I have a customer who runs packing machines and repairs them with its own technicians. Each machine has a small link that gets nudged into position by hand. They want a single-axis linear stage with a stepper motor to do it, about 100 a year. A failed stage gets swapped whole, then fixed on the bench with ordinary hand tools. It must use the motor they stock: a NEMA 17 five-phase stepper, 47 mm long, 0.24 N m at 0.75 A, with a 5 mm shaft sticking out 20 mm in front and 15 mm behind. Fingers mustn't reach the rear shaft end. Whatever covers it, and the tallest fixed point, must take a 100 N push.

The job is 8 mm of stroke in steps of 5 µm or finer, at 15 mm/s, pushing 120 N and carrying 4 kg at the link. It lies level and needn't hold with the power off. Reckon on 300 out-and-back moves a day for ten years, dry and behind covers. A jammed link or a full-speed run into either end mustn't break anything. Their cabinet has 24 V and houses the driver. It wants a signal for each end and one for home, adjustable by half a millimetre either way. A broken end-signal wire must stop motion toward that end.

It hangs under two bars, 10 mm wide, 139 mm between centres. Each takes two M4 screws 22 mm apart and two 3 mm dowels 10 mm apart. The link is 2 mm thick, has one M3 screw and must swivel. Its underside is level with the bars' undersides, and its mid-stroke lies 78.5 mm from the motor-end bar. You have 240 mm of length, 65 mm of width, 60 mm below that level and 15 mm above, cable tails apart. Keep it under 1.3 kg so one hand can hold it up to the bars.

---

**120 N and 5 µm from a stocked motor**

The motor is given, so I start with what turns its 0.24 N m into 120 N. A belt on a pulley of 10 mm radius would need 120 × 10 = 1,200 N mm, five times what the motor has, and each 0.72° step would move 0.13 mm. It has to be a screw. A sliding screw of 2 mm lead at 30% efficiency stalls at 2π × 240 × 0.3 / 2 = 226 N. If half of that is left at speed, it falls short of 120 N. I take a 6 × 2 ball screw at about 90%. One step is 2 / 500 = 4 µm. A lead of 4 would give 8 µm, and a lead of 1 would need 900 rpm for 15 mm/s.

The motor drives the screw directly and in line. Folding it back beside the frame would shorten the stage, but 42 mm of motor next to a 45 mm frame breaks the 65 mm width. In line, frame, motor and shaft cover come to 149 + 47 + 22 = 218 mm.

**A strong motor on a small guide**

The link sits level with the bars, 21 mm above the screw, and its 2 mm thickness puts the force at 22 mm. A jam at full current would push 2π × 240 × 0.9 / 2 = 680 N and pitch the guide with 15 N m. A wide size 7 guide block, 25 × 31 mm and 9 mm high, takes about 6.5 N m, a typical figure for its size that the supplier must confirm. A guide for all of that would only buy thrust that nobody asked for, so I limit the current instead. At 0.3 A the stall is 270 N and the pitching moment 270 × 22 = 5.9 N m. I count on half the stall thrust, 135 N, at 600 rpm. The driver should be the size that gives 0.35 A at most.

A dovetail slide would be simpler, but its friction makes 4 µm steps uncertain and its gib needs adjusting. The guide's rail lies against two pins in the base.

**Frame and alignment**

The bars ask for two uprights 139 mm apart. I join them with a 10 mm base bar. One block milled from solid would enclose the rail seat between walls and turn mostly into chips. Separate plates also let the motor slide off with its plate. In a jam each plate carries half the thrust over its 42 mm height, 135 × 42 = 5.7 N m at the foot. Two M4 screws at about 2.5 kN each keep the foot, 9.2 mm wide between its chamfers, closed up to 5,000 × 9.2 / 6 = 7.7 N m.

A third upright, the bearing block, holds a bought support unit with two preloaded angular contact bearings. The screw is 74 mm long and its far end is free, since the nut is never far from the support. Two dowels 19 mm apart set the block square. They sit in 3.02 mm holes, and the block is pressed toward the motor while it is tightened, so the play drops out. The motor plate's dowel runs in a keyway that is open at the base's end. I expect the shafts to lie within about 0.05 mm. A single-disc coupling takes the angle but not the offset, so the shafts spring by the rest.

**Carriage and pivot**

The nut housing sits on the guide block, with a lip against the block's ground side. The nut has 0.3 mm of room in its seat and is tightened at the rear end of travel, where the support centres it. Above, a 6 mm cap holds a double-row bearing, 5 × 14 × 7, and the headed pin for the link is pressed into that. A plain bush would be simpler, but it needs more running clearance, and that is lost motion at a link set in steps of 4 µm.

**Two ends and three signals**

Switches on the carriage would drag cables along, so three slot sensors stand on a fixed post and only sheet blades move. The two limit sensors are 6 mm thick with 4 mm between them, a 3 mm spacer and five 0.2 mm shims, which puts their beams 10 mm apart, and that is the stroke. One blade on the side arm serves both. A separate flag below it finds home. Each limit is wired to the output that conducts within the stroke, so a broken core reads as a tripped limit.

On a solid spacer the two limits would only shift as a pair, with the arm. Each has to move 0.5 mm either way, so the gap between the sensors must reach from 3 to 5 mm, which takes none to ten shims. The five that aren't fitted come with the stage. The long screws through both sensors have pan heads, 1.6 mm high, which stay 0.9 mm off the end plate at 5 mm. Cap heads with washers, 2.5 mm high, would touch it.

The buffers come 5.5 mm beyond the rear limit and 4.5 mm beyond the front one. They are urethane and don't turn, because a turning stop would wedge like a lock nut. At the rear, a ring on the nut meets the support unit, and the force closes within that unit. In front, the housing meets a pad on the post. I estimate 340 N at full speed. That puts 340 × 20 = 6.8 N m on the feet of both bearing block and post. The block holds to 7.7. The post's single M5, at about 4.1 kN, holds to 4,100 × 10 / 6 = 6.8, just the load itself. The pad is off centre, so the guide also sees 340 × 12.5 = 4.3 N m in yaw.

**Making, fitting and repairing it**

At 100 a year, castings don't repay their tools. The blocks and plates are milled from 6061-T6 and anodised with the fits masked. In steel, base and uprights would weigh about 0.5 kg more and break the mass limit. Faces and holes that set alignment are cut in one clamping. Arm, flag and shaft guard are 304 sheet, laser cut and bent, the sensors' shims are laser cut from 0.2 mm 304, and the pin is turned from 303.

Assembly starts with the rail, then housing, screw and nut, bearing block and support unit. The motor follows on its plate, and its coupling is clamped last. Then come the cap, post, end plate and arm. The motor's sleeve and the sensor leads end in four keyed plugs, and no cable moves. For a swap, four M4 screws, the link's M3 screw and the plugs release the stage. On the bench, the motor leaves with two screws from below and one coupling clamp, and the sensors leave with the post. A new ball screw means taking most of the stage apart.

**Check against the brief**

- Stroke: met, 10 mm, centred 78.5 mm from the motor-end bar. Step: met, 4 µm.
- 120 N at 15 mm/s: to be tested; 135 N at 20 mm/s rests on the torque left at speed.
- 4 kg at the link: met if the weight rests on the pin itself, which is still to be asked; the 40 N then stands over the middle of the guide block, which at 6.5 N m over its 20 mm body bears at least 6,500 / 20 = 325 N.
- Power off: the screw can be pushed back, which the brief allows.
- Life: to be tested. Ten years of daily moves, 8 mm out and back at 15 mm/s, add up to about 320 hours; I estimate 4,000 for the nut.
- Jam: missed at full speed, else to be tested. A slow stall at 0.3 A gives 5.9 against the guide's 6.5 N m, but a link that jams at full speed also has to stop the rotor. At the driver's 0.35 A end it would be 315 × 22 = 6.9, so the setting is sealed with lacquer. A jammed link stops the rotor harder than a buffer does, and 340 × 22 is already 7.5 N m. The guide needs a longer block, chosen once that peak is worked out and set forward so that it misses the bearing block, and a post that stands clear of it. The plates' feet, which stay closed only up to 2 × 7,700 / 42 = 367 N, the bearing block's foot and the pivot are to be tested at that peak too.
- Run into an end: to be tested. The post's foot has no margin, so the new post needs a thicker one, and the supplier must give the guide's limit in yaw.
- Signals: met. Broken wire: met, provided that the cabinet's controller stops on an open input. Adjustment: met. The gap between the limit sensors can be 4 ± (0.5 + 0.5) mm, so the shims set the front limit and the arm the rear one, each by 0.5 mm either way. Steps of 0.2 mm bring the front limit within 0.1 mm. The shims are changed with the post off, as the end plate hides the screws. Home moves 1 mm either way on the arm, which leaves 0.5 mm once the arm itself has moved by 0.5.
- Rear shaft: met; the widest gap in the guard is 5.5 mm, and the shaft lies 11 mm from it, where ISO 13857 asks for 10.
- 100 N push: met on the post, where 100 × 52 = 5.2 N m meets a foot that holds 6.8 lengthways and 6.0 sideways. Missed on the guard. From above, at mid-width, its neck sees 100 × 22 / (32 × 1.5² / 6) = 183 MPa of 304's 205, but low on a side wall it is 100 × 19.5 / (18 × 1.5² / 6) = 289, so it needs 2 mm sheet. Its corners, its end and a push from below are then to be tested. The side arm would bend under it.
- Room: met, at 218 mm long, 55 wide with the sensor leads' bends, 51 below the bars' level and 11 above.
- Mass: met. The parts add up to about 1 kg, and I book 1.1 kg.
- Motor, bars, link and 24 V: met, with a NEMA 17 face, plates 139 mm apart drilled at 22 and 10 mm, an M3 thread in a pin head level with them, and 24 V sensors.
- Hand tools: met. The pivot bearing's fits need a small press, so cap, bearing and pin come as one fitted spare, held by two M3 screws. Spares ship with the first stages.

Two more weak spots remain. The pivot bearing is kept in its cap by the press fit alone, whose hold against an upward pull has to be worked out before release, and the front 25 mm of the rail is never used.

**A guide block too short for a jammed link, and a guard too thin**

The model that follows still has the short block, the post that a longer one would meet and the 1.5 mm guard. They hold up its release.

design.py (build123d, millimetres) builds the pieces and their assembly, and ends with product, the parts list, where each made piece names the folder of its shop programs. Its other words: bodies: what moves as one, the first standing still; joins: how the copies of a body hold; joints: a tree, each at 0 in the pose drawn; stops: copies that meet at the end of a range; couples: gears, screws, belts and cables; cables: drawn only; order: each copy with the way it comes from, and how far; show: about six seconds of the product at work; carries: the load of its use; yearly: how many are made in a year; spec: the ratings, loads, sizes and flows of such a product; drives: what moves each axis; tools: tool points with their payload; unit: two parts of one bought reducer or screw. Part 1 of 2:

FILE: design.py
"""Short-stroke ball-screw stage with an in-line five-phase stepper."""
import math
from typing import NamedTuple

from build123d import *


# ---- Shop standards
EDGE = 0.4  # chamfer on the edges of milled pieces
LEAD_IN = 0.3  # chamfer at the mouths of holes
PITCH = {1.6: 0.35, 2: 0.4, 2.5: 0.45, 3: 0.5, 4: 0.7, 5: 0.8}
CLEAR = {2: 2.4, 3: 3.4, 4: 4.5, 5: 5.5}
SINK = {3: (5.8, 3.5), 4: (8, 4.4), 5: (9.5, 5.4)}  # counterbores for ISO 4762 heads: diameter, depth
CAP_HEAD = {2: (3.8, 1.5), 2.5: (4.5, 2), 3: (5.5, 2.5), 4: (7, 3), 5: (8.5, 4)}  # ISO 4762: head diameter, key
PAN_HEAD = {1.6: (2.6, 0.6), 2: (4, 1.6), 3: (5.6, 2.4)}  # diameter, height
DOWEL_D, DOWEL_L, DOWEL_IN = 3, 8, 5  # ISO 2338
DOWEL_PRESS, DOWEL_SLIP = 2.98, 3.03
DOWEL_ROOM = DOWEL_L - DOWEL_IN + 0.5
PILOT_PLAY = 0.03  # comes off each spigot

# ---- Frame: x = 0 at the motor's face
LENGTH, WIDTH, HEIGHT, OVERALL = 149, 45, 51, 218
BASE_W, BASE_T, REBATE = 42, 10, 1  # both plates overhang the base bar
PLATE_T = 10
END_PLAY = 0.15  # between the end plate and its rebate's shoulder, as its dowel places it
FOOT_Z = BASE_T - REBATE
PLATE_H = HEIGHT - FOOT_Z
AXIS_Z = FOOT_Z + PLATE_H / 2
MOTOR_PLATE_X, END_PLATE_X = PLATE_T / 2, LENGTH - PLATE_T / 2
HOST_SCREW_Y, HOST_DOWEL_Y = 11, 5  # in the top of each plate
SIDE_HOLE_Z = 4.5
FOOT_SCREW_Y = 7
BEARING_BLOCK_X, BEARING_BLOCK_W, BEARING_BLOCK_H, BEARING_SCREW_Y = 48, 40, 33, 15
BEARING_DOWEL_Y, BEARING_DOWEL_FIT = 9.5, 3.02  # these two dowels set the screw parallel to the rail

# ---- Guide: wide miniature rail and block, size 7W
RAIL_L, RAIL_W, RAIL_H, RAIL_PITCH, RAIL_SINK, RAIL_GAP = 80, 14, 5.2, 30, 3.2, 0.5
RAIL_X = BEARING_BLOCK_X + PLATE_T / 2 + RAIL_GAP + RAIL_L / 2
RAIL_HOLES = [RAIL_X + k * RAIL_PITCH for k in (-1, 0, 1)]
DATUM_PINS = [(x, -(RAIL_W + DOWEL_D) / 2) for x in RAIL_HOLES[::2]]
DATUM_PIN_H = 1.5
GUIDE_L, GUIDE_W, GUIDE_H, GUIDE_BODY_L, GUIDE_GAP = 31, 25, 9, 20, 2
GUIDE_CAP_L = (GUIDE_L - GUIDE_BODY_L) / 2
GUIDE_HOLES = [(x, y) for x in (-5, 5) for y in (-9.5, 9.5)]
GUIDE_TAP = 3  # the screws go 2.5 into this hardened thread, and stay 0.5 off its floor
GUIDE_SCREW_Y, GUIDE_SCREW_Z, GUIDE_SCREW_L = 10.3, 5.6, 7
BALL_D, BALL_Z, BALL_Y, RETURN_R, BALL_COUNT = 1.3, 3.7, 7.05, 1.5, 30

# ---- Support unit FK5, measured from the face of its flange that bears on the block
SUPPORT_X = BEARING_BLOCK_X - PLATE_T / 2
SPIGOT_D, SPIGOT_L, SUPPORT_SQUARE, SUPPORT_D, SUPPORT_T, SUPPORT_PCD = 20, 10.5, 26, 34, 6, 26
SUPPORT_HOLES = [(SUPPORT_PCD / 2 * math.cos(math.radians(a)), SUPPORT_PCD / 2 * math.sin(math.radians(a))) for a in (45, 135, 225, 315)]
SUPPORT_SINK = 4
SEAL_D, SEAL_W, SEAL_GRIP = 11, 2, 0.15  # the lip is drawn into its shaft
ANGULAR = (5, 14, 5)  # bore, outside, width
BEARING_BALLS = 8
SEAT_END = 7  # shoulder behind the bearing pair
SEAT_START = SEAT_END - 2 * ANGULAR[2]
COVER_THREAD, COVER_RIM = 15, 1  # M15 x 0.5
COVER_L = SUPPORT_T + SEAT_START + COVER_RIM
COLLAR_L, LOCK_NUT_L, LOCK_NUT_AF, PAD_T, SET_SCREW_L = 4.5, 4, 11, 0.6, 3
LOCK_NUT_X = SUPPORT_X + SEAT_START - COLLAR_L - LOCK_NUT_L

# ---- Ball screw 6 x 2 and its flanged nut
SCREW_D, LEAD, SHOULDER_D, SHOULDER_L, SHOULDER_AF, SHOULDER_FLAT_L = 6, 2, 8, 7, 7, 3.5
SCREW_X, SCREW_L, SCREW_END_D, SCREW_END_L, SCREW_THREAD_L, SCREW_BALL_D = 23, 74, 4, 8, 6, 1
JOURNAL_L = SUPPORT_X + SEAT_END - SCREW_X
NUT_D, NUT_L, NUT_FLANGE_D, NUT_FLANGE_T, NUT_AF, NUT_HOLE_R = 12, 17, 24, 3.5, 16, 9
NUT_RECESS_D, NUT_RECESS_L = 9, 2  # clears the screw's shoulder
NUT_FLOAT = 0.3  # room in its seat, so that the nut centres itself on the screw before it is tightened
NUT_TURN = -15
NUT_HOLES = [(r * math.cos(math.radians(NUT_TURN)), r * math.sin(math.radians(NUT_TURN))) for r in (-NUT_HOLE_R, NUT_HOLE_R)]
DEFLECTORS = [(90 + 120 * k, 3 + 3.5 * k) for k in range(3)]  # angle, place along the nut
DEFLECTOR_D, DEFLECTOR_R, DEFLECTOR_H = 3.5, 3.4, 2.2

# ---- Disc coupling
COUPLING_X, COUPLING_D, HUB_L, DISC_GAP = 21.8, 19, 8.2, 1.6
CLAMP_R, CLAMP_SEAT, CLAMP_SCREW_L = 5.5, 2.5, 6

# ---- Stepper, NEMA 17 face
MOTOR_SQUARE, MOTOR_L, MOTOR_CAP_L, MOTOR_CAP_D, MOTOR_CORE_D = 42, 47, 12, 53.5, 50
MOTOR_PILOT_D, MOTOR_PILOT_L, MOTOR_PITCH = 22, 2, 31
MOTOR_CORE_L = MOTOR_L - 2 * MOTOR_CAP_L
MOTOR_HOLES = [(y * MOTOR_PITCH / 2, z * MOTOR_PITCH / 2) for z in (-1, 1) for y in (-1, 1)]
SHAFT_D, SHAFT_FRONT, SHAFT_REAR, TIE_SCREW_L = 5, 20, 15, 40
MOTOR_BEARING, MOTOR_WALL, WAVE_T = (5, 16, 5), 1.5, 0.5  # 625
ROTOR_D, ROTOR_TEETH, AIR_GAP, MAGNET_D, MAGNET_T = 22, 50, 0.1, 20, 2
POLES, POLE_W, YOKE_D, CAP_ROOM = 10, 3, 36, 5
PHASES, SHOE_W, SHOE_SHIFT = 5, 5, 0.6  # each pole's teeth stand this much of a tooth pitch on from the last one's
COIL_R, COIL_H, COIL_T = 12.8, 4.4, 2
LEAD_BOARD_X, LEAD_BOARD_T = -MOTOR_L + MOTOR_CAP_L - 3, 1
BUSH_L, BUSH_W, BUSH_H = 8, 7, 3
BUSH_X = -MOTOR_L + MOTOR_CAP_L - BUSH_L / 2

# ---- Carriage
CARRIAGE_X, CARRIAGE_L, CARRIAGE_W = 87.5, 26, 30
CARRIAGE_Z = BASE_T + GUIDE_H
SEAM_Z, CARRIAGE_TOP = 42.5, 48.5
HOUSING_H, CAP_H = SEAM_Z - CARRIAGE_Z, CARRIAGE_TOP - SEAM_Z
DATUM_LIP = 2  # bears on the guide block's ground far side, and so squares the housing to the rail
GUIDE_SCREW_GRIP, NUT_SCREW_SINK = 3.5, 4  # the guide screws' heads lie below the nut's screws
CAP_SCREW_Y = 10.5
CAP_DOWELS = [(-10, 5), (10, 5)]  # pass the thrust from the cap to the housing
NUT_X, CARRIAGE_FRONT = CARRIAGE_X - CARRIAGE_L / 2, CARRIAGE_X + CARRIAGE_L / 2

# ---- Pivot: a headed pin in a double-row angular contact bearing 30/5-2Z, whose outer ring stands on the nut housing
PIVOT_BEARING, PIVOT_ROWS = (5, 14, 7), 2  # its bore
SHIELD_BORE, SHIELD_D, SHIELD_T, SHIELD_SINK = 8.5, 11.2, 0.15, 0.4
PIVOT_Z = SEAM_Z + PIVOT_BEARING[2]
PIVOT_D, PIVOT_H, PIVOT_TAP = 8, 1.5, 6
PIVOT_PRESS, SEAT_PRESS = 0.005, 0.015  # k5 and N6; this fit keeps the bearing from lifting out of the cap
E_CLIP, GROOVE_W, PIVOT_L = (3.2, 7, 0.6), 0.65, 8.5  # DIN 6799: groove, outside, thickness
PIVOT_RELIEFS = [(11, 0.8), (5.8, 2)]  # free the inner ring and the pin's tip: diameter, depth

# ---- Slot sensors and their post
POST_X, POST_T, POST_Y, POST_W, POST_TOP = 114.5, 10, 10, 14, 62
POST_FOOT, POST_SCREW_Y = 6, 15  # screwed from below; a lip over the base's far edge keeps it from turning
POST_BACK = POST_Y + POST_W
SENSOR_T, SENSOR_L, SENSOR_H, SLOT_W, SLOT_DEPTH, SENSOR_PITCH, SENSOR_EDGE = 6, 16, 13.4, 5, 6.5, 8, 3
SENSOR_X, SENSOR_Y, LIMIT_Z, HOME_Z = POST_X + POST_T / 2, 17.5, 54.5, 40.5  # midway between a sensor's two screws
SPACER_T, SPACER_L, SHIM_T, SHIM_COUNT = 3, 10, 0.2, 5  # 0 to 10 shims shift the front limit 1 mm either way
SENSOR_GAP = SPACER_T + SHIM_COUNT * SHIM_T
SENSORS = [(SENSOR_X, LIMIT_Z), (SENSOR_X + SENSOR_T + SENSOR_GAP, LIMIT_Z), (SENSOR_X, HOME_Z)]  # rear limit, front limit, home
SENSOR_HOLES = [(0, -SENSOR_PITCH / 2), (0, SENSOR_PITCH / 2)]
SENSOR_LEAD_D, SENSOR_SCREW_L, HOME_SCREW_L, SENSOR_WASHER = 2.7, 20, 10, 0.5
CLIP_Z, CLIP_W, CLIP_T, CLIP_BORE, CLIP_REACH = 26, 8, 1, 5.8, 10
PLUG_L, PLUG_H, PLUG_PITCH = 12, 6, 2.5
MOTOR_PLUG, SENSOR_PLUGS = (-5, 43), [(70, 28), (70, 42), (70, 56)]

# ---- Side arm with the limits' blade, home flag and shaft guard, all bent at a radius of one thickness
SHEET_T = 1.5
ARM_L, ARM_H, ARM_Y, ARM_Z = 57, 15, -CARRIAGE_W / 2 - SHEET_T, 33
ARM_HOLES = [(8.5, 6), (20.5, 6)]  # from the arm's lower left corner
BLADE_W, BLADE_TIP_Y = 20, POST_Y - 1
FLAG_X, FLAG_W, FLAG_H, FLAG_SCREW_Z, FLAG_PITCH = 120, 16, 10.5, 45, 8
FLAG_Z = HOME_Z - SHEET_T / 2
FLAG_HOLES = [(x, FLAG_SCREW_Z - FLAG_Z) for x in (-FLAG_PITCH / 2, FLAG_PITCH / 2)]  # from the middle of the flag's outer corner
SETTING = 1  # slots under the washers let arm and flag be set this far each way
SEMS_WASHERS, ARM_SCREW_L, FLAG_SCREW_L = 1.3, 16, 6
ARM_SCREW_CLEAR, ARM_SCREW_TAP = 8.5, 14.5  # the thread begins beyond the guide screws' wells
GUARD_L, GUARD_W, GUARD_H = OVERALL - LENGTH - MOTOR_L, 38, 21
GUARD_LIP, GUARD_GAP, GUARD_NECK, EAR_R = 6.5, 4, 32, 3.5
FLAP_W, FLAP_RELIEF = 24, 4  # a flap closes the guard's end and underside

# ---- Travel. The limit sensors trip at -9 and +1, and home is at -5.5. Beyond each limit the carriage runs onto a urethane buffer
# that doesn't turn: backward a ring on the nut meets the support, forward the nut housing meets a pad on the sensor post.
REAR_BUFFER = (10, 15, 3)  # bore, outside, thickness
BUFFER_W, BUFFER_H, BUFFER_T, BUFFER_SEAT, BUFFER_PLAY = 10, 20, 4, 0.5, 0.5
BUFFER_X = POST_X - POST_T / 2 + BUFFER_SEAT
BACK = SUPPORT_X + SPIGOT_L - (NUT_X - NUT_FLANGE_T - REAR_BUFFER[2])
FORWARD = BUFFER_X - BUFFER_T - CARRIAGE_FRONT
REAR_LIMIT, FRONT_LIMIT = (x + SENSOR_T / 2 - (NUT_X + ARM_L) for x, _ in SENSORS[:2])
HOME, BRAKING = SENSOR_X + SENSOR_T / 2 - (FLAG_X + FLAG_W / 2), 1

# ---- Drive. The driver's current is chosen so that the motor stalls before the guide is overloaded.
MOTOR_TORQUE, MOTOR_AMPS, DRIVER_AMPS, MOTOR_RPM, EFFICIENCY = 240, 0.75, 0.3, 600, 0.9  # N mm at the motor's full current
FULL_THRUST = round(2 * math.pi * MOTOR_TORQUE * EFFICIENCY / LEAD, -1)
STALL_THRUST = round(FULL_THRUST * DRIVER_AMPS / MOTOR_AMPS, -1)
BUFFER_FORCE = 340  # N, when the carriage runs into a buffer at full speed

UP, DOWN, LEFT, RIGHT, NEAR, FAR = (0, 0, 1), (0, 0, -1), (-1, 0, 0), (1, 0, 0), (0, -1, 0), (0, 1, 0)
STANDING = (Align.CENTER, Align.CENTER, Align.MIN)
HANGING = (Align.CENTER, Align.CENTER, Align.MAX)
SIDES = (-1, 1)


class Holes(NamedTuple):
    """Like holes in one face. kind: drill, sink (clearance and counterbore for a screw of size d), tap, ream or bore."""
    name: str
    kind: str
    d: float
    depth: float
    face: tuple
    at: list
    through: bool = False
    well: tuple = ()  # diameter and depth of a flat-bottomed hole that goes before

    @property
    def pilot(self):
        """Diameter and depth of the drill that goes before a tap or reamer."""
        if self.kind == "tap":
            return self.d - PITCH[self.d], self.depth + 2 * PITCH[self.d]
        return round(self.d) - 0.2, self.depth + 0.6


BASE_HOLES = [
    Holes("rail screws", "tap", 3, BASE_T, UP, [(x, 0, BASE_T) for x in RAIL_HOLES], True),
    Holes("bearing block screws", "tap", 4, BASE_T, UP, [(BEARING_BLOCK_X, s * BEARING_SCREW_Y, BASE_T) for s in SIDES], True),
    Holes("rail datum pins", "ream", DOWEL_PRESS, DOWEL_L - DATUM_PIN_H, UP, [(x, y, BASE_T) for x, y in DATUM_PINS]),
    Holes("bearing block dowels", "ream", BEARING_DOWEL_FIT, DOWEL_ROOM, UP, [(BEARING_BLOCK_X, s * BEARING_DOWEL_Y, BASE_T) for s in SIDES]),
    Holes("end plate dowel", "ream", DOWEL_SLIP, DOWEL_ROOM, UP, [(END_PLATE_X, 0, FOOT_Z)]),
    Holes("plate screws", "sink", 4, FOOT_Z, DOWN, [(x, s * FOOT_SCREW_Y, 0) for x in (MOTOR_PLATE_X, END_PLATE_X) for s in SIDES], True),
    Holes("near side holes", "tap", 3, 6, NEAR, [(x, -BASE_W / 2, SIDE_HOLE_Z) for x in (MOTOR_PLATE_X, END_PLATE_X)]),
    Holes("far side holes", "tap", 3, 6, FAR, [(x, BASE_W / 2, SIDE_HOLE_Z) for x in (MOTOR_PLATE_X, END_PLATE_X)]),
    Holes("sensor post screw", "sink", 5, BASE_T, DOWN, [(POST_X, POST_SCREW_Y, 0)], True),
]
KEYWAY_W, KEYWAY_END = DOWEL_SLIP, MOTOR_PLATE_X + 1  # fits the motor plate's dowel, and so puts the motor on the screw's axis
END_PLATE_HOLES = [
    Holes("host screws", "tap", 4, 8, UP, [(0, s * HOST_SCREW_Y, PLATE_H) for s in SIDES]),
    Holes("host dowels", "ream", DOWEL_SLIP, DOWEL_IN, UP, [(0, s * HOST_DOWEL_Y, PLATE_H) for s in SIDES]),
    Holes("foot screws", "tap", 4, 8.5, DOWN, [(0, s * FOOT_SCREW_Y, 0) for s in SIDES]),
    Holes("foot dowel", "ream", DOWEL_PRESS, DOWEL_IN, DOWN, [(0, 0, 0)]),
]
MOTOR_PLATE_HOLES = END_PLATE_HOLES + [  # NEMA 17 face
    Holes("motor pilot", "bore", MOTOR_PILOT_D, PLATE_T, LEFT, [(-PLATE_T / 2, 0, PLATE_H / 2)], True),
    Holes("motor screws", "drill", CLEAR[3], PLATE_T, LEFT, [(-PLATE_T / 2, y, PLATE_H / 2 + z) for y, z in MOTOR_HOLES], True),
]
BEARING_BLOCK_HOLES = [  # FK5 seat
    Holes("support seat", "bore", SPIGOT_D, PLATE_T, LEFT, [(-PLATE_T / 2, 0, AXIS_Z - BASE_T)], True),
    Holes("support screws", "tap", 3, PLATE_T, LEFT, [(-PLATE_T / 2, y, AXIS_Z - BASE_T + z) for y, z in SUPPORT_HOLES], True),
    Holes("holding screws", "sink", 4, BEARING_BLOCK_H, UP, [(0, s * BEARING_SCREW_Y, BEARING_BLOCK_H) for s in SIDES], True),
    Holes("foot dowels", "ream", DOWEL_PRESS, DOWEL_IN, DOWN, [(0, s * BEARING_DOWEL_Y, 0) for s in SIDES]),
]
NUT_HOUSING_HOLES = [  # 7W block pattern and 6 x 2 nut flange
    Holes("guide screws", "drill", CLEAR[3], HOUSING_H, UP, [(x, y, HOUSING_H) for x, y in GUIDE_HOLES], True,
          well=(SINK[3][0], HOUSING_H - GUIDE_SCREW_GRIP)),
    Holes("cap screws", "tap", 3, 6.5, UP, [(0, s * CAP_SCREW_Y, HOUSING_H) for s in SIDES]),
    Holes("cap dowels", "ream", DOWEL_PRESS, DOWEL_IN, UP, [(x, y, HOUSING_H) for x, y in CAP_DOWELS]),
    Holes("nut seat", "drill", SCREW_D + 1, CARRIAGE_L, LEFT, [(-CARRIAGE_L / 2, 0, AXIS_Z - CARRIAGE_Z)], True,
          well=(NUT_D + NUT_FLOAT, NUT_L - NUT_FLANGE_T + 0.5)),
    Holes("nut screws", "drill", CLEAR[3], CARRIAGE_L, RIGHT, [(CARRIAGE_L / 2, y, AXIS_Z - CARRIAGE_Z + z) for y, z in NUT_HOLES], True,
          well=(SINK[3][0] + NUT_FLOAT, NUT_SCREW_SINK)),
    Holes("side arm screws", "tap", 3, ARM_SCREW_TAP, NEAR, [(x - CARRIAGE_L / 2, -CARRIAGE_W / 2, ARM_Z + z - CARRIAGE_Z) for x, z in ARM_HOLES],
          well=(CLEAR[3], ARM_SCREW_CLEAR)),
]
CARRIAGE_CAP_HOLES = [
    Holes("cap screws", "sink", 3, CAP_H, UP, [(0, s * CAP_SCREW_Y, CAP_H) for s in SIDES], True),
    Holes("pivot seat", "bore", PIVOT_BEARING[1] - SEAT_PRESS, CAP_H, UP, [(0, 0, CAP_H)], True),
    Holes("cap dowels", "ream", DOWEL_SLIP, DOWEL_ROOM, DOWN, [(x, y, 0) for x, y in CAP_DOWELS]),
]
SENSOR_POST_HOLES = [
    Holes("sensor screws", "tap", 2, 6, RIGHT, [(POST_T / 2, SENSOR_Y - POST_BACK, level + z) for level in (LIMIT_Z, HOME_Z) for _, z in SENSOR_HOLES]),
    Holes("foot screw", "tap", 5, 9, DOWN, [(0, POST_SCREW_Y - POST_BACK, BASE_T)]),
    Holes("cable clip screw", "tap", 3, 7, FAR, [(0, 0, CLIP_Z)]),
]


# ---- Features that several pieces share
def bar(length, width, height):
    """A milled block standing on z = 0, chamfered all round."""
    with BuildPart() as block:
        Box(length, width, height, align=STANDING)
        chamfer(block.edges().filter_by(Axis.Z), EDGE)
        ends = block.faces().sort_by(Axis.Z)
        chamfer(ends[0].edges() + ends[-1].edges(), EDGE)
    return block.part


def drill(table):
    """Cuts a table of holes into the part that is being built."""
    for holes in table:
        radius = holes.d / 2
        with Locations(*[Plane(point, z_dir=holes.face) for point in holes.at]):
            if holes.kind == "sink":
                sink_d, sink_depth = SINK[holes.d]
                CounterBoreHole(CLEAR[holes.d] / 2, sink_d / 2, sink_depth, holes.depth)
            else:
                CounterSinkHole(radius, radius + LEAD_IN, holes.depth, 90)
            if holes.well:
                CounterSinkHole(holes.well[0] / 2, holes.well[0] / 2 + LEAD_IN, holes.well[1], 90)
            if holes.kind in ("tap", "ream") and not holes.through:
                Hole(holes.pilot[0] / 2, holes.pilot[1])
            if holes.kind in ("tap", "bore") and holes.through:
                with Locations((0, 0, -holes.depth)):
                    Cone(radius + LEAD_IN, radius, LEAD_IN, align=STANDING, mode=Mode.SUBTRACT)


def ring(bore, outside, width):
    with BuildPart() as part:
        Cylinder(outside / 2, width, align=STANDING)
        Hole(bore / 2)
    return part.part


def blade(width, reach, leg):
    """A sheet angle: the blade reaches along +y and the leg hangs down. The origin is in the middle of its outer corner."""
    corner = (Align.MIN, Align.MAX)
    with BuildPart() as part:
        with BuildSketch(Plane.YZ) as section:
            Rectangle(reach, SHEET_T, align=corner)
            Rectangle(SHEET_T, leg, align=corner)
            fillet(section.vertices().sort_by_distance((SHEET_T, -SHEET_T, 0))[0], SHEET_T)
            fillet(section.vertices().sort_by_distance((0, 0, 0))[0], 2 * SHEET_T)
        extrude(amount=width / 2, both=True)
    return part.part


def turned(points):
    """A solid of revolution about z through (radius, z) corners."""
    with BuildPart() as part:
        with BuildSketch(Plane.XZ):
            with BuildLine():
                Polyline(*points, close=True)
            make_face()
        revolve(axis=Axis.Z)
    return part.part


# ---- Made pieces
def make_base():
    with BuildPart() as base:
        with Locations((LENGTH / 2, 0, 0)):
            add(bar(LENGTH, BASE_W, BASE_T))
        with Locations((MOTOR_PLATE_X, 0, FOOT_Z)):  # this shoulder squares the motor plate
            Box(PLATE_T, BASE_W, REBATE, align=STANDING, mode=Mode.SUBTRACT)
        with Locations((END_PLATE_X, 0, FOOT_Z)):
            Box(PLATE_T + 2 * END_PLAY, BASE_W, REBATE, align=STANDING, mode=Mode.SUBTRACT)
        with BuildSketch(Plane.XY.offset(FOOT_Z)):
            SlotCenterToCenter(2 * KEYWAY_END, KEYWAY_W)
        extrude(amount=-DOWEL_ROOM, mode=Mode.SUBTRACT)
        drill(BASE_HOLES)
    return base.part


def make_motor_plate():
    with BuildPart() as plate:
        add(bar(PLATE_T, WIDTH, PLATE_H))
        drill(MOTOR_PLATE_HOLES)
    return plate.part


def make_end_plate():
    with BuildPart() as plate:
        add(bar(PLATE_T, WIDTH, PLATE_H))
        drill(END_PLATE_HOLES)
    return plate.part


def make_bearing_block():
    with BuildPart() as block:
        add(bar(PLATE_T, BEARING_BLOCK_W, BEARING_BLOCK_H))
        drill(BEARING_BLOCK_HOLES)
    return block.part


def make_nut_housing():
    """z = 0 on the guide block."""
    with BuildPart() as housing:
        with Locations((0, 0, -DATUM_LIP)):
            add(bar(CARRIAGE_L, CARRIAGE_W, DATUM_LIP + HOUSING_H))
        with Locations((0, GUIDE_W / 2, 0)):  # seat and datum shoulder for the 7W block
            Box(CARRIAGE_L, CARRIAGE_W, DATUM_LIP, align=(Align.CENTER, Align.MAX, Align.MAX), mode=Mode.SUBTRACT)
        with Locations((0, 0, HOUSING_H)):
            for d, depth in PIVOT_RELIEFS:
                Hole(d / 2, depth)
        drill(NUT_HOUSING_HOLES)
    return housing.part


def make_carriage_cap():
    with BuildPart() as cap:
        add(bar(CARRIAGE_L, CARRIAGE_W, CAP_H))
        drill(CARRIAGE_CAP_HOLES)
    return cap.part


def make_pivot_pin():
    """Its shank is pressed into the pivot bearing and kept by an E-clip; the host's link is screwed onto its head. z = 0 under the head."""
    with BuildPart() as pin:
        Cylinder(PIVOT_D / 2, PIVOT_H, align=STANDING)
        Cylinder((PIVOT_BEARING[0] + PIVOT_PRESS) / 2, PIVOT_L, align=HANGING)
        ends = pin.edges().sort_by(Axis.Z)
        chamfer([ends[0], ends[-1]], LEAD_IN)
        with Locations((0, 0, -PIVOT_BEARING[2] - GROOVE_W)):
            add(ring(E_CLIP[0], PIVOT_D, GROOVE_W), mode=Mode.SUBTRACT)
        drill([Holes("link screw", "tap", 3, PIVOT_TAP, UP, [(0, 0, PIVOT_H)])])
    return pin.part


def make_side_arm():
    """Its bent top is the blade for both limit sensors. The origin is the lower left corner of its outer face."""
    top = LIMIT_Z + SHEET_T / 2 - ARM_Z
    with BuildPart() as arm:
        with BuildSketch(Plane.XZ) as wall:
            Rectangle(ARM_L, ARM_H, align=Align.MIN)
            with Locations((ARM_L - BLADE_W, 0)):
                Rectangle(BLADE_W, top - 2 * SHEET_T, align=Align.MIN)
            fillet(wall.vertices().filter_by_position(Axis.Y, 0, ARM_H), 0.5)
            with Locations(*ARM_HOLES, *[(FLAG_X - NUT_X + x, FLAG_SCREW_Z - ARM_Z) for x, _ in FLAG_HOLES]):
                SlotCenterToCenter(2 * SETTING, CLEAR[3], mode=Mode.SUBTRACT)
        extrude(amount=-SHEET_T)
        with Locations((ARM_L - BLADE_W / 2, 0, top)):
            add(blade(BLADE_W, BLADE_TIP_Y - ARM_Y, top - ARM_H))
    return arm.part


def make_flag():
    """The home sensor's blade; its leg stands up behind the side arm. The origin is in the middle of its outer corner."""
    with BuildPart() as flag:
        add(blade(FLAG_W, BLADE_TIP_Y - ARM_Y - SHEET_T, FLAG_H), rotation=(0, 180, 0))
        with Locations(*[Plane((x, 0, z), z_dir=NEAR) for x, z in FLAG_HOLES]):
            Hole(3 / 2, SHEET_T)
    return flag.part


def make_sensor_post():
    """The origin is on the floor, under the middle of its far face."""
    with BuildPart() as post:
        with Locations((0, -POST_W / 2, POST_FOOT)):
            add(bar(POST_T, POST_W, POST_TOP - POST_FOOT))
        with Locations((0, -POST_BACK, 0)):  # notch for the base's edge
            Box(POST_T, BASE_W, BASE_T, align=STANDING, mode=Mode.SUBTRACT)
        with Locations((-POST_T / 2, -POST_W / 2, AXIS_Z)):  # seat for the front buffer
            Box(2 * BUFFER_SEAT, POST_W, BUFFER_H + BUFFER_PLAY, mode=Mode.SUBTRACT)
        drill(SENSOR_POST_HOLES)
    return post.part


def make_sensor_spacer(thickness=SPACER_T):
    with BuildPart() as spacer:
        with BuildSketch():
            with Locations((SENSOR_EDGE - SPACER_L / 2, 0)):
                RectangleRounded(SPACER_L, SENSOR_H, EDGE)
            with Locations(*SENSOR_HOLES):
                Circle(CLEAR[2] / 2, mode=Mode.SUBTRACT)
        extrude(amount=thickness)
    return spacer.part


def make_sensor_shim():
    return make_sensor_spacer(SHIM_T)


def make_shaft_guard():
    """A lipped channel round the motor's rear shaft, closed by a flap, and hung by an ear from the two upper tie screws."""
    outer_r = 2 * SHEET_T
    ear_foot, ear_top = GUARD_H / 2 + SHEET_T, MOTOR_PITCH / 2 + EAR_R
    with BuildPart() as guard:
        with BuildSketch(Plane.YZ.offset(-GUARD_L)):
            RectangleRounded(GUARD_W, GUARD_H, outer_r)
            RectangleRounded(GUARD_W - 2 * SHEET_T, GUARD_H - 2 * SHEET_T, SHEET_T, mode=Mode.SUBTRACT)
            with Locations((0, -GUARD_H / 2)):
                Rectangle(GUARD_W - 2 * GUARD_LIP, GUARD_H, mode=Mode.SUBTRACT)
        extrude(amount=GUARD_L - GUARD_GAP)
        with Locations((-GUARD_L, 0, GUARD_H / 2)):  # a bend relief on each side of the flap
            Box(2 * FLAP_RELIEF, FLAP_W + 2 * SHEET_T, 2 * SHEET_T, mode=Mode.SUBTRACT)
        with BuildSketch(Plane.XZ):  # the flap
            RectangleRounded(2 * GUARD_L, GUARD_H, outer_r)
            RectangleRounded(2 * (GUARD_L - SHEET_T), GUARD_H - 2 * SHEET_T, SHEET_T, mode=Mode.SUBTRACT)
            with Locations((-GUARD_GAP, 0)):
                Rectangle(2 * GUARD_L, GUARD_H, align=(Align.MIN, Align.CENTER), mode=Mode.SUBTRACT)
        extrude(amount=FLAP_W / 2, both=True)
        with BuildSketch(Plane.XZ) as neck:
            with Locations((0, GUARD_H / 2 - SHEET_T)):
                Rectangle(GUARD_GAP, SHEET_T, align=(Align.MAX, Align.MIN))
                Rectangle(SHEET_T, GUARD_GAP, align=(Align.MAX, Align.MIN))
            fillet(neck.vertices().sort_by_distance((-SHEET_T, GUARD_H / 2, 0))[0], SHEET_T)
            fillet(neck.vertices().sort_by_distance((0, GUARD_H / 2 - SHEET_T, 0))[0], outer_r)
        extrude(amount=GUARD_NECK / 2, both=True)
        with BuildSketch(Plane.YZ):
            with Locations((0, (ear_foot + ear_top) / 2)):
                RectangleRounded(GUARD_W, ear_top - ear_foot, (GUARD_W - GUARD_NECK) / 2)
            with Locations(*MOTOR_HOLES[2:]):
                Circle(CLEAR[3] / 2, mode=Mode.SUBTRACT)
        extrude(amount=-SHEET_T)
    return guard.part


# ---- Stepper motor, bought whole; z along its shaft
def motor_slice(corner_d, length, hole_d):
    with BuildPart() as part:
        with BuildSketch():
            Rectangle(MOTOR_SQUARE, MOTOR_SQUARE)
            Circle(corner_d / 2, mode=Mode.INTERSECT)
            with Locations(*MOTOR_HOLES):
                Circle(hole_d / 2, mode=Mode.SUBTRACT)
        extrude(amount=length)
    return part.part


def make_motor_front_cap():
    with BuildPart() as cap:
        add(motor_slice(MOTOR_CAP_D, MOTOR_CAP_L, 3))
        chamfer(cap.faces().sort_by(Axis.Z)[0].outer_wire().edges(), EDGE)
        Cylinder((MOTOR_PILOT_D - PILOT_PLAY) / 2, MOTOR_CAP_L + MOTOR_PILOT_L, align=STANDING)
        chamfer(cap.edges().sort_by(Axis.Z)[-1], LEAD_IN)
        Hole(YOKE_D / 2, CAP_ROOM)
        Hole(MOTOR_BEARING[1] / 2, MOTOR_CAP_L - MOTOR_WALL)
        Hole(4.5)
    return cap.part


def make_motor_rear_cap():
    with BuildPart() as cap:
        add(motor_slice(MOTOR_CAP_D, MOTOR_CAP_L, CLEAR[3]))
        chamfer(cap.faces().sort_by(Axis.Z)[0].outer_wire().edges(), 0.8)
        chamfer(cap.faces().sort_by(Axis.Z)[-1].outer_wire().edges(), EDGE)
        with Locations((0, 0, MOTOR_CAP_L)):
            Hole(YOKE_D / 2, BUSH_L - 1)
        Cylinder(MOTOR_BEARING[1] / 2 + 2, MOTOR_CAP_L - CAP_ROOM, align=STANDING)  # bearing boss
        with Locations((0, 0, MOTOR_CAP_L)):
            Hole(MOTOR_BEARING[1] / 2, MOTOR_CAP_L - MOTOR_WALL)
            Hole(4)
        with Locations((0, MOTOR_SQUARE / 2, MOTOR_CAP_L)):  # notch for the lead bush
            Box(BUSH_W, 2 * BUSH_H + 1, BUSH_L, align=HANGING, mode=Mode.SUBTRACT)
    return cap.part


def make_motor_stator():
    """A stack of insulated 0.5 laminations. Ten poles of four teeth each; opposite poles make one phase"""
    bore_r, tooth_pitch = ROTOR_D / 2 + AIR_GAP, 360 / ROTOR_TEETH
    shoes = [k * 360 / POLES + math.remainder(k * SHOE_SHIFT, 1) * tooth_pitch for k in range(PHASES + 1)]
    with BuildPart() as stator:
        add(motor_slice(MOTOR_CORE_D, MOTOR_CORE_L, CLEAR[3]))
        with BuildSketch():
            Circle(YOKE_D / 2)
            Circle(COIL_R, mode=Mode.SUBTRACT)
            with PolarLocations(YOKE_D / 2, POLES):
                Rectangle(YOKE_D / 2, POLE_W, mode=Mode.SUBTRACT)
            Circle(bore_r)
            for shoe, next_shoe in zip(shoes, shoes[1:]):
                with PolarLocations(bore_r, POLES // PHASES, (shoe + next_shoe) / 2):
                    Rectangle(5, bore_r * math.radians(next_shoe - shoe) - SHOE_W)
                for groove in (-1, 0, 1):
                    with PolarLocations(bore_r, POLES // PHASES, shoe + groove * tooth_pitch):
                        Rectangle(1.2, 0.8)
        extrude(amount=MOTOR_CORE_L, mode=Mode.SUBTRACT)
    return stator.part


def make_motor_coil():
    with BuildPart() as coil:
        with BuildSketch(Plane.YZ.offset(COIL_R)):
            RectangleRounded(POLE_W + 2 * COIL_T, MOTOR_CORE_L + 2 * COIL_T, COIL_T)
            Rectangle(POLE_W, MOTOR_CORE_L, mode=Mode.SUBTRACT)
        extrude(amount=COIL_H)
    return coil.part


def make_motor_shaft():
    """z = 0 at the motor's face; its thicker middle carries the rotor and reaches from bearing to bearing."""
    with BuildPart() as shaft:
        with Locations((0, 0, SHAFT_FRONT)):
            Cylinder(SHAFT_D / 2, SHAFT_FRONT + MOTOR_L + SHAFT_REAR, align=HANGING)
        chamfer(shaft.edges().filter_by(GeomType.CIRCLE), LEAD_IN)
        with Locations((0, 0, -MOTOR_WALL - MOTOR_BEARING[2])):
            Cylinder(SHAFT_D / 2 + 1, MOTOR_L - 2 * (MOTOR_WALL + MOTOR_BEARING[2]) - WAVE_T, align=HANGING)
    return shaft.part


def make_motor_rotor_cup():
    with BuildPart() as cup:
        with BuildSketch():
            Circle(ROTOR_D / 2)
            with PolarLocations(ROTOR_D / 2, ROTOR_TEETH):
                Rectangle(1.4, 0.8, mode=Mode.SUBTRACT)
            Circle(SHAFT_D / 2 + 1, mode=Mode.SUBTRACT)
        extrude(amount=(MOTOR_CORE_L - MAGNET_T) / 2)
    return cup.part


def make_motor_magnet():
    return ring(SHAFT_D + 2, MAGNET_D, MAGNET_T)


def make_motor_wave_washer():
    """Preloads both bearings; its waves are drawn flat"""
    return ring(MOTOR_BEARING[1] - 4, MOTOR_BEARING[1] - 0.2, WAVE_T)


def make_motor_lead_board():
    with BuildPart() as board:
        with BuildSketch():
            Circle(COIL_R + COIL_H)
            Circle(ROTOR_D / 2 + 0.5, mode=Mode.SUBTRACT)
            Rectangle(18, YOKE_D, align=(Align.CENTER, Align.MIN), mode=Mode.INTERSECT)
        extrude(amount=LEAD_BOARD_T)
    return board.part


def make_motor_grommet():
    """z = 0 at the motor's top face."""
    with BuildPart() as bush:
        with BuildSketch():
            RectangleRounded(BUSH_L, BUSH_W, 2)
        extrude(amount=BUSH_H, both=True)
        fillet(bush.faces().sort_by(Axis.Z)[-1].edges(), 0.6)
        Hole(2.6)
    return bush.part


# ---- Ball bearings of the motor, the support and the pivot
# The angular contact bearings are drawn with even shoulders, and the motor's without their shields
def raceway(size):
    """Radius of the balls' circle, and of one ball."""
    bore, outside, _ = size
    return (bore + outside) / 4, (outside - bore) / 7


def ball_rows(size, rows):
    return [(0, 0, size[2] * (k + 0.5) / rows) for k in range(rows)]


def make_inner_ring(size, rows=1):
    (bore, _, width), (pitch_r, ball_r) = size, raceway(size)
    with BuildPart() as part:
        add(ring(bore, 2 * pitch_r - ball_r, width))
        with Locations(*ball_rows(size, rows)):
            Torus(pitch_r, ball_r + 0.01, mode=Mode.SUBTRACT)
    return part.part


def make_outer_ring(size, rows=1):
    (_, outside, width), (pitch_r, ball_r) = size, raceway(size)
    with BuildPart() as part:
        add(ring(2 * pitch_r + ball_r, outside, width))
        chamfer(part.edges().filter_by(GeomType.CIRCLE).sort_by(SortBy.RADIUS)[-2:], 0.2)
        with Locations(*ball_rows(size, rows)):
            Torus(pitch_r, ball_r + 0.01, mode=Mode.SUBTRACT)
    return part.part


def make_ball_cage(size, rows=1):
    """The lowest row of balls."""
    pitch_r, ball_r = raceway(size)
    with BuildPart() as cage:
        with Locations(ball_rows(size, rows)[0]):
            Cylinder(pitch_r + 0.4, 0.5)
            Hole(pitch_r - 0.4, size[2])
            with PolarLocations(pitch_r, BEARING_BALLS, 180 / BEARING_BALLS):
                Sphere(ball_r)
    return cage.part


def make_pivot_outer_ring():
    with BuildPart() as part:
        add(make_outer_ring(PIVOT_BEARING, PIVOT_ROWS))
        with Locations((0, 0, 0), (0, 0, PIVOT_BEARING[2])):  # seats of the shields
            Hole(SHIELD_D / 2, SHIELD_SINK)
    return part.part


def make_pivot_shield():
    return ring(SHIELD_BORE, SHIELD_D, SHIELD_T)


# ---- Disc coupling, bought whole
def make_coupling_hub(bore, side):
    """z = 0 at its middle. Slit underneath; the clamp screw enters from +x."""
    with BuildPart() as hub:
        Cylinder(COUPLING_D / 2, HUB_L)
        Hole(bore / 2)
        chamfer(hub.faces().sort_by(Axis.Z)[0 if side < 0 else -1].edges(), LEAD_IN)
        Box(0.8, COUPLING_D, HUB_L, align=(Align.CENTER, Align.MAX, Align.CENTER), mode=Mode.SUBTRACT)
        with Locations(Plane((CLAMP_SEAT, -CLAMP_R, 0), z_dir=RIGHT)):
            Hole(2.5 / 2, CLAMP_SCREW_L + 1)
            Hole(2.9 / 2, CLAMP_SEAT)
            Cylinder(2.4, COUPLING_D, align=STANDING, mode=Mode.SUBTRACT)
    return hub.part


def make_coupling_disc():
    """The spring disc with its four bolt collars, two toward each hub."""
    with BuildPart() as disc:
        Cylinder(COUPLING_D / 2 - 0.7, 0.3)
        Hole(4)
        for start, align in ((70, STANDING), (160, HANGING)):
            with PolarLocations(COUPLING_D / 2 - 2.5, 2, start):
                Cylinder(2.2, DISC_GAP / 2, align=align)
    return disc.part


# ---- Support unit FK5, bought whole
def make_support_housing():
    with BuildPart() as housing:
        with BuildSketch():
            Rectangle(SUPPORT_SQUARE, SUPPORT_SQUARE)
            Circle(SUPPORT_D / 2, mode=Mode.INTERSECT)
        extrude(amount=-SUPPORT_T)
        Cylinder((SPIGOT_D - PILOT_PLAY) / 2, SPIGOT_L, align=STANDING)
        chamfer(housing.edges().sort_by(Axis.Z)[-1], 0.5)
        with Locations((0, 0, SPIGOT_L)):
            CounterSinkHole(SEAL_D / 2, SEAL_D / 2 + LEAD_IN, counter_sink_angle=90)
        with Locations(Plane((0, 0, -SUPPORT_T), z_dir=DOWN)):
            CounterBoreHole(ANGULAR[1] / 2, COVER_THREAD / 2, SUPPORT_T + SEAT_START + 1, SUPPORT_T + SEAT_END)
            with Locations(*SUPPORT_HOLES):
                CounterBoreHole(CLEAR[3] / 2, 6.5 / 2, SUPPORT_SINK, SUPPORT_T)
    return housing.part


def make_support_cover():
    """Screwed into the housing against the outer rings"""
    with BuildPart() as cover:
        add(ring(SEAL_D, COVER_THREAD, COVER_L))
        Box(COVER_THREAD, 2, 2 * COVER_RIM, mode=Mode.SUBTRACT)  # spanner slots
    return cover.part


def make_support_seal():
    lip_r, rim_r = SHOULDER_D / 2 - SEAL_GRIP, SEAL_D / 2
    return turned([(rim_r, 0), (rim_r, SEAL_W), (lip_r, SEAL_W), (lip_r, SEAL_W - 0.4), (rim_r - 0.6, SEAL_W - 0.8), (rim_r - 0.6, 0)])


def make_support_collar():
    return ring(ANGULAR[0] + 0.04, SHOULDER_D, COLLAR_L)


def make_lock_nut():
    with BuildPart() as nut:
        with BuildSketch():
            Rectangle(LOCK_NUT_AF, LOCK_NUT_AF)
            Circle(LOCK_NUT_AF / 2 + 1, mode=Mode.INTERSECT)
            Circle(ANGULAR[0] / 2, mode=Mode.SUBTRACT)
        extrude(amount=LOCK_NUT_L)
        with Locations(Plane((0, LOCK_NUT_AF / 2, LOCK_NUT_L / 2), z_dir=FAR)):
            Hole(2.5 / 2, LOCK_NUT_AF / 2)
    return nut.part


def make_lock_pad():
    with BuildPart() as pad:
        Cylinder(1, PAD_T, align=STANDING)
    return pad.part


# ---- Ball screw set, bought with its end machined and its flange tapped
def make_ball_screw():
    thread_start = JOURNAL_L + SHOULDER_L
    end_r, journal_r, shoulder_r, r = SCREW_END_D / 2, ANGULAR[0] / 2, SHOULDER_D / 2, SCREW_D / 2
    with BuildPart() as groove:
        with BuildLine() as path:
            Helix(LEAD, LEAD, r + 0.1)
        with BuildSketch(Plane.XZ):
            with Locations((r + 0.1, 0)):
                Circle(SCREW_BALL_D / 2)
        sweep(path=path.line, is_frenet=True)
    with BuildPart() as screw:
        add(turned([(0, 0), (end_r - LEAD_IN, 0), (end_r, LEAD_IN), (end_r, SCREW_END_L), (journal_r - LEAD_IN, SCREW_END_L),
                    (journal_r, SCREW_END_L + LEAD_IN), (journal_r, JOURNAL_L), (shoulder_r, JOURNAL_L), (shoulder_r, thread_start - LEAD_IN),
                    (shoulder_r - LEAD_IN, thread_start), (r, thread_start), (r, SCREW_L - LEAD_IN), (r - LEAD_IN, SCREW_L), (0, SCREW_L)]), rotation=(0, 0, 90))
        with Locations(*[(0, 0, thread_start + SCREW_BALL_D + k * LEAD) for k in range(math.ceil((SCREW_L - thread_start) / LEAD))]):
            add(groove.part, mode=Mode.SUBTRACT)
        with Locations(*[(s * (SHOULDER_AF + SHOULDER_D) / 2, 0, thread_start) for s in SIDES]):  # flats for a 7 mm spanner
            Box(SHOULDER_D, SHOULDER_D, SHOULDER_FLAT_L, align=HANGING, mode=Mode.SUBTRACT)
    return screw.part


def deflector_places():
    return [Rot(0, 0, angle) * Pos(DEFLECTOR_R, 0, z) * Rot(0, 90, 0) for angle, z in DEFLECTORS]


def make_ball_nut():
    """z = 0 where the flange bears"""
    # Its groove and three circuits of balls are left undrawn
    with BuildPart() as nut:
        with BuildSketch():
            Circle(NUT_FLANGE_D / 2)
            Rectangle(NUT_FLANGE_D, NUT_AF, mode=Mode.INTERSECT)
            with Locations(*[(s * NUT_HOLE_R, 0) for s in SIDES]):
                Circle(3 / 2, mode=Mode.SUBTRACT)
        extrude(amount=-NUT_FLANGE_T)
        Cylinder((NUT_D - PILOT_PLAY) / 2, NUT_L - NUT_FLANGE_T, align=STANDING)
        chamfer(nut.edges().sort_by(Axis.Z)[-1], LEAD_IN)
        Hole(SCREW_D / 2 + 0.05)
        with Locations((0, 0, -NUT_FLANGE_T)):
            Hole(NUT_RECESS_D / 2, NUT_RECESS_L)
        with Locations(*deflector_places()):
            Cylinder(DEFLECTOR_D / 2, NUT_D, align=STANDING, mode=Mode.SUBTRACT)
    return nut.part


def make_ball_deflector():
    with BuildPart() as plug:
        Cylinder(DEFLECTOR_D / 2, DEFLECTOR_H, align=STANDING)
    return plug.part


# ---- Urethane buffers
def make_rear_buffer():
    return ring(*REAR_BUFFER)


def make_front_buffer():
    with BuildPart() as pad:
        Box(BUFFER_W, BUFFER_H, BUFFER_T, align=HANGING)
    return pad.part


# ---- Linear guide, bought as a set; z = 0 under the rail
def make_guide_rail():
    with BuildPart() as rail:
        with BuildSketch(Plane.YZ) as section:
            Rectangle(RAIL_W, RAIL_H, align=(Align.CENTER, Align.MIN))
            chamfer(section.vertices(), 0.2)
            with Locations(*[(s * BALL_Y, BALL_Z) for s in SIDES]):
                Circle(BALL_D / 2 + 0.02, mode=Mode.SUBTRACT)
        extrude(amount=RAIL_L / 2, both=True)
        with Locations(*[(x - RAIL_X, 0, RAIL_H) for x in RAIL_HOLES]):
            CounterBoreHole(3.5 / 2, 3, RAIL_SINK)
    return rail.part


def guide_section(inset):
    """The block's outline astride the rail."""
    with BuildSketch() as section:
        with Locations((0, GUIDE_GAP)):
            Rectangle(GUIDE_W - 2 * inset, GUIDE_H - GUIDE_GAP - 2 * inset, align=(Align.CENTER, Align.MIN))
        chamfer(section.vertices(), LEAD_IN)
        Rectangle(RAIL_W + 0.1, 2 * RAIL_H + 0.1, mode=Mode.SUBTRACT)
    return section.sketch


def make_guide_block():
    with BuildPart() as block:
        with BuildSketch(Plane.YZ):
            add(guide_section(0))
            with Locations(*[(s * y, BALL_Z) for s in SIDES for y in (BALL_Y, BALL_Y + 2 * RETURN_R)]):  # raceways and return bores
                Circle(BALL_D / 2 + 0.02, mode=Mode.SUBTRACT)
        extrude(amount=GUIDE_BODY_L / 2, both=True)
        with Locations(*[(x, y, GUIDE_H) for x, y in GUIDE_HOLES]):
            Hole(3 / 2, GUIDE_TAP)
        with Locations(*[Plane((e * GUIDE_BODY_L / 2, s * GUIDE_SCREW_Y, GUIDE_SCREW_Z), z_dir=(e, 0, 0)) for e in SIDES for s in SIDES]):
            Hole(1.6 / 2, 3)
    return block.part


def make_guide_end_cap():
    """x = 0 where it meets the block; it turns both rows of balls, and carries the wiper."""
    with BuildPart() as cap:
        with BuildSketch(Plane.YZ):
            add(guide_section(0.1))
        extrude(amount=GUIDE_CAP_L - 1)
        with BuildSketch(Plane.YZ):
            add(guide_section(0.4))
        extrude(amount=GUIDE_CAP_L)
        with Locations(*[(0, s * (BALL_Y + RETURN_R), BALL_Z) for s in SIDES]):
            Cylinder(RETURN_R + BALL_D / 2 + 0.05, BALL_D + 0.1, mode=Mode.SUBTRACT)
        with Locations(*[Plane((GUIDE_CAP_L, s * GUIDE_SCREW_Y, GUIDE_SCREW_Z), z_dir=RIGHT) for s in SIDES]):
            CounterBoreHole(0.9, PAN_HEAD[1.6][0] / 2 + 0.1, PAN_HEAD[1.6][1])
    return cap.part


def make_guide_ball_chain():
    """One circuit of balls on their retainer band"""
    with BuildPart() as chain:
        with BuildSketch():
            SlotCenterToCenter(GUIDE_BODY_L, 2 * RETURN_R + 0.3)
            SlotCenterToCenter(GUIDE_BODY_L, 2 * RETURN_R - 0.3, mode=Mode.SUBTRACT)
            track = SlotCenterToCenter(GUIDE_BODY_L, 2 * RETURN_R, mode=Mode.PRIVATE).wire()
        extrude(amount=0.2, both=True)
        with Locations(*[track @ ((k + 0.5) / BALL_COUNT) for k in range(BALL_COUNT)]):
            Sphere(BALL_D / 2, rotation=(0, 0, 90))
    return chain.part


# ---- Electric parts
def make_slot_sensor():
    """U-shaped photo-interrupter; the origin is between its two holes, and the slot opens to -x."""
    with BuildPart() as sensor:
        with BuildSketch():
            with Locations((SENSOR_EDGE - SENSOR_L / 2, 0)):
                RectangleRounded(SENSOR_L, SENSOR_H, EDGE)
            with Locations((SENSOR_EDGE - SENSOR_L, 0)):
                Rectangle(2 * SLOT_DEPTH, SLOT_W, mode=Mode.SUBTRACT)
        extrude(amount=SENSOR_T)
        chamfer(sensor.faces().sort_by(Axis.Z)[0].edges() + sensor.faces().sort_by(Axis.Z)[-1].edges(), 0.2)
        with Locations(*SENSOR_HOLES):
            Hole(CLEAR[2] / 2)
        with Locations((SENSOR_EDGE - SENSOR_L + 2, 0, SENSOR_T / 2)):  # beam windows
            Box(1.8, SLOT_W + 0.6, 0.8, mode=Mode.SUBTRACT)
        with Locations(Plane((SENSOR_EDGE - SENSOR_L / 2, SENSOR_H / 2, SENSOR_T / 2), z_dir=FAR)):  # indicator window
            Hole(0.5, 0.2)
        with Locations((-2, 0, SENSOR_T)):  # seam between the case and its base
            Box(0.4, SENSOR_PITCH - CLEAR[2], 0.4, mode=Mode.SUBTRACT)
    return sensor.part


def make_plug(poles):
    """Keyed, latching wire plug; the lead enters at x = 0"""
    with BuildPart() as plug:
        Box(PLUG_L, (poles + 1) * PLUG_PITCH, PLUG_H, align=(Align.MIN, Align.CENTER, Align.MIN))
        chamfer(plug.faces().sort_by(Axis.X)[-1].edges(), 0.5)
        with Locations((PLUG_L / 2, 0, PLUG_H)):
            Box(PLUG_L - 4, 3, 1.2, align=STANDING)
        with Locations(Plane((PLUG_L, 0, PLUG_H / 2), x_dir=FAR, z_dir=RIGHT)):
            with GridLocations(PLUG_PITCH, 0, poles, 1):
                Box(1.2, 1.2, PLUG_L, mode=Mode.SUBTRACT)
    return plug.part


def make_cable_clip():
    """P-clip round the three sensor leads, drawn as fitted; the origin is under its screw"""
    outer_r = CLIP_BORE / 2 + CLIP_T
    with BuildPart() as clip:
        with BuildSketch():
            with Locations((-CLIP_REACH, 0)):
                Rectangle(CLIP_REACH + CLIP_W / 2, 2 * CLIP_T, align=Align.MIN)
            with Locations((-CLIP_REACH, outer_r)):
                Circle(outer_r)
                Circle(CLIP_BORE / 2, mode=Mode.SUBTRACT)
        extrude(amount=CLIP_W / 2, both=True)
        with Locations(Plane.XZ):
            Hole(CLEAR[3] / 2)
    return clip.part


# ---- Fasteners
def shank(d, length):
    with BuildPart() as part:
        Cylinder(d / 2, length, align=HANGING)
        chamfer(part.edges().sort_by(Axis.Z)[0], 0.12 * d)
    return part.part

def make_cap_screw(d, length):
    head_d, key = CAP_HEAD[d]
    with BuildPart() as screw:
        Cylinder(head_d / 2, d, align=STANDING)
        fillet(screw.edges().sort_by(Axis.Z)[-1], 0.13 * d)
        add(shank(d, length))
        with BuildSketch(Plane.XY.offset(d)):
            RegularPolygon(key / 2, 6, major_radius=False)
        extrude(amount=-0.55 * d, mode=Mode.SUBTRACT)
    return screw.part


def make_sems_screw(length):
    """M3 cap screw with a captive spring washer and plain washer; z = 0 under the washers."""
    with BuildPart() as screw:
        with Locations((0, 0, SEMS_WASHERS)):
            add(make_cap_screw(3, length))
        add(turned([(1, 0), (3, 0), (3, 0.5), (2.6, 0.5), (2.9, 0.7), (2.9, SEMS_WASHERS - 0.2), (2.4, SEMS_WASHERS), (1, SEMS_WASHERS)]))
    return screw.part


def make_pan_screw(d, length):
    head_d, head_h = PAN_HEAD[d]
    with BuildPart() as screw:
        Cylinder(head_d / 2, head_h, align=STANDING)
        fillet(screw.edges().sort_by(Axis.Z)[-1], head_h / 2)
        add(shank(d, length))
        with BuildSketch(Plane.XY.offset(head_h)):
            Rectangle(d, d / 4)
            Rectangle(d / 4, d)
        extrude(amount=-0.6 * head_h, mode=Mode.SUBTRACT)
    return screw.part


def make_set_screw():
    with BuildPart() as screw:
        add(shank(2.5, SET_SCREW_L))
        with BuildSketch():
            RegularPolygon(1.3 / 2, 6, major_radius=False)
        extrude(amount=-1.2, mode=Mode.SUBTRACT)
    return screw.part


def make_sensor_screw(length):
    """M2 cap screw with a captive washer; z = 0 under the washer."""
    with BuildPart() as screw:
        with Locations((0, 0, SENSOR_WASHER)):
            add(make_cap_screw(2, length))
        Cylinder(4.3 / 2, SENSOR_WASHER, align=STANDING)
    return screw.part


def make_e_clip():
    groove, outside, thickness = E_CLIP
    with BuildPart() as clip:
        add(ring(groove, outside, thickness))
        Box(outside, 0.85 * groove, thickness, align=(Align.MIN, Align.CENTER, Align.MIN), mode=Mode.SUBTRACT)
    return clip.part


def make_dowel():
    with BuildPart() as dowel:
        Cylinder(DOWEL_D / 2, DOWEL_L, align=STANDING)
        chamfer(dowel.edges().filter_by(GeomType.CIRCLE), LEAD_IN)
    return dowel.part


# ---- Places
def on_axis(x, y=0, z=0):
    """A place measured from the screw's axis: the piece's z runs along it, its y is up."""
    return Location(Plane((x, y, AXIS_Z + z), x_dir=FAR, z_dir=RIGHT))


def facing(way, x, y, z):
    """A fastener's place, with its head toward way."""
    return Location(Plane((x, y, z), z_dir=way))


if __name__ == "__main__":
    m3x6, m3x8, m3x14, m3x25 = (make_cap_screw(3, length) for length in (6, 8, 14, 25))
    m4x12, m4x35, m5x12, clamp_screw = make_cap_screw(4, 12), make_cap_screw(4, 35), make_cap_screw(5, 12), make_cap_screw(2.5, CLAMP_SCREW_L)
    tie_screw, end_cap_screw = make_pan_screw(3, TIE_SCREW_L), make_pan_screw(1.6, GUIDE_SCREW_L)
    sensor_screw, home_screw = make_pan_screw(2, SENSOR_SCREW_L), make_sensor_screw(HOME_SCREW_L)
    arm_screw, flag_screw, dowel = make_sems_screw(ARM_SCREW_L), make_sems_screw(FLAG_SCREW_L), make_dowel()
    coil, rotor_cup, seal, deflector = make_motor_coil(), make_motor_rotor_cup(), make_support_seal(), make_ball_deflector()
    motor_inner, motor_outer, motor_balls = make_inner_ring(MOTOR_BEARING), make_outer_ring(MOTOR_BEARING), make_ball_cage(MOTOR_BEARING)
    angular_inner, angular_outer, angular_balls = make_inner_ring(ANGULAR), make_outer_ring(ANGULAR), make_ball_cage(ANGULAR)
    pivot_inner, pivot_balls, shield = make_inner_ring(PIVOT_BEARING, PIVOT_ROWS), make_ball_cage(PIVOT_BEARING, PIVOT_ROWS), make_pivot_shield()
    end_cap, ball_chain, sensor, shim, sensor_plug = make_guide_end_cap(), make_guide_ball_chain(), make_slot_sensor(), make_sensor_shim(), make_plug(4)
    motor_bearing_xs = [-MOTOR_WALL - MOTOR_BEARING[2], -MOTOR_L + MOTOR_WALL + WAVE_T]
    angular_xs = [SUPPORT_X + SEAT_START, SUPPORT_X + SEAT_START + ANGULAR[2]]
    hub_xs = [COUPLING_X + s * (DISC_GAP + HUB_L) / 2 for s in SIDES]
    nut_place = on_axis(NUT_X) * Rot(0, 0, NUT_TURN)
    pad_z = AXIS_Z + ANGULAR[0] / 2

    assembly = Compound(children=[
        Location((0, 0, 0)) * make_base(),  # Base-1
        Location((MOTOR_PLATE_X, 0, FOOT_Z)) * make_motor_plate(),  # Motor plate-1
        Location((END_PLATE_X, 0, FOOT_Z)) * make_end_plate(),  # End plate-1
        Location((BEARING_BLOCK_X, 0, BASE_T)) * make_bearing_block(),  # Bearing block-1
        *[Location((x, y, BASE_T + DATUM_PIN_H - DOWEL_L)) * dowel for x, y in DATUM_PINS],  # Dowel
        *[Location((BEARING_BLOCK_X, s * BEARING_DOWEL_Y, BASE_T + DOWEL_IN - DOWEL_L)) * dowel for s in SIDES],  # Dowel
        *[Location((x, 0, FOOT_Z + DOWEL_IN - DOWEL_L)) * dowel for x in (MOTOR_PLATE_X, END_PLATE_X)],  # Dowel
        *[facing(DOWN, x, s * FOOT_SCREW_Y, SINK[4][1]) * m4x12 for x in (MOTOR_PLATE_X, END_PLATE_X) for s in SIDES],  # Screw M4x12
        *[facing(UP, BEARING_BLOCK_X, s * BEARING_SCREW_Y, BASE_T + BEARING_BLOCK_H - SINK[4][1]) * m4x35 for s in SIDES],  # Screw M4x35

        on_axis(-MOTOR_CAP_L) * make_motor_front_cap(),  # Motor front cap-1
        on_axis(-MOTOR_CAP_L - MOTOR_CORE_L) * make_motor_stator(),  # Motor stator-1
        on_axis(-MOTOR_L) * make_motor_rear_cap(),  # Motor rear cap-1
        *[on_axis(-MOTOR_L / 2) * Rot(0, 0, k * 360 / POLES) * coil for k in range(POLES)],  # Motor coil
        on_axis(0) * make_motor_shaft(),  # Motor shaft-1
        on_axis(-MOTOR_CAP_L - MOTOR_CORE_L) * rotor_cup,  # Motor rotor cup-1
        on_axis((MAGNET_T - MOTOR_L) / 2) * Rot(0, 0, 180 / ROTOR_TEETH) * rotor_cup,  # Motor rotor cup-2
        on_axis(-(MAGNET_T + MOTOR_L) / 2) * make_motor_magnet(),  # Motor magnet-1
        *[on_axis(x) * motor_inner for x in motor_bearing_xs],  # Motor bearing inner ring
        *[on_axis(x) * motor_outer for x in motor_bearing_xs],  # Motor bearing outer ring
        *[on_axis(x) * motor_balls for x in motor_bearing_xs],  # Motor bearing balls
        on_axis(-MOTOR_L + MOTOR_WALL) * make_motor_wave_washer(),  # Motor wave washer-1
        on_axis(LEAD_BOARD_X) * make_motor_lead_board(),  # Motor lead board-1
        Location((BUSH_X, 0, AXIS_Z + MOTOR_SQUARE / 2)) * make_motor_grommet(),  # Motor grommet-1
        *[facing(LEFT, -MOTOR_L, y, AXIS_Z + z) * tie_screw for y, z in MOTOR_HOLES[:2]],  # Tie screw
        *[facing(LEFT, -MOTOR_L - SHEET_T, y, AXIS_Z + z) * tie_screw for y, z in MOTOR_HOLES[2:]],  # Tie screw
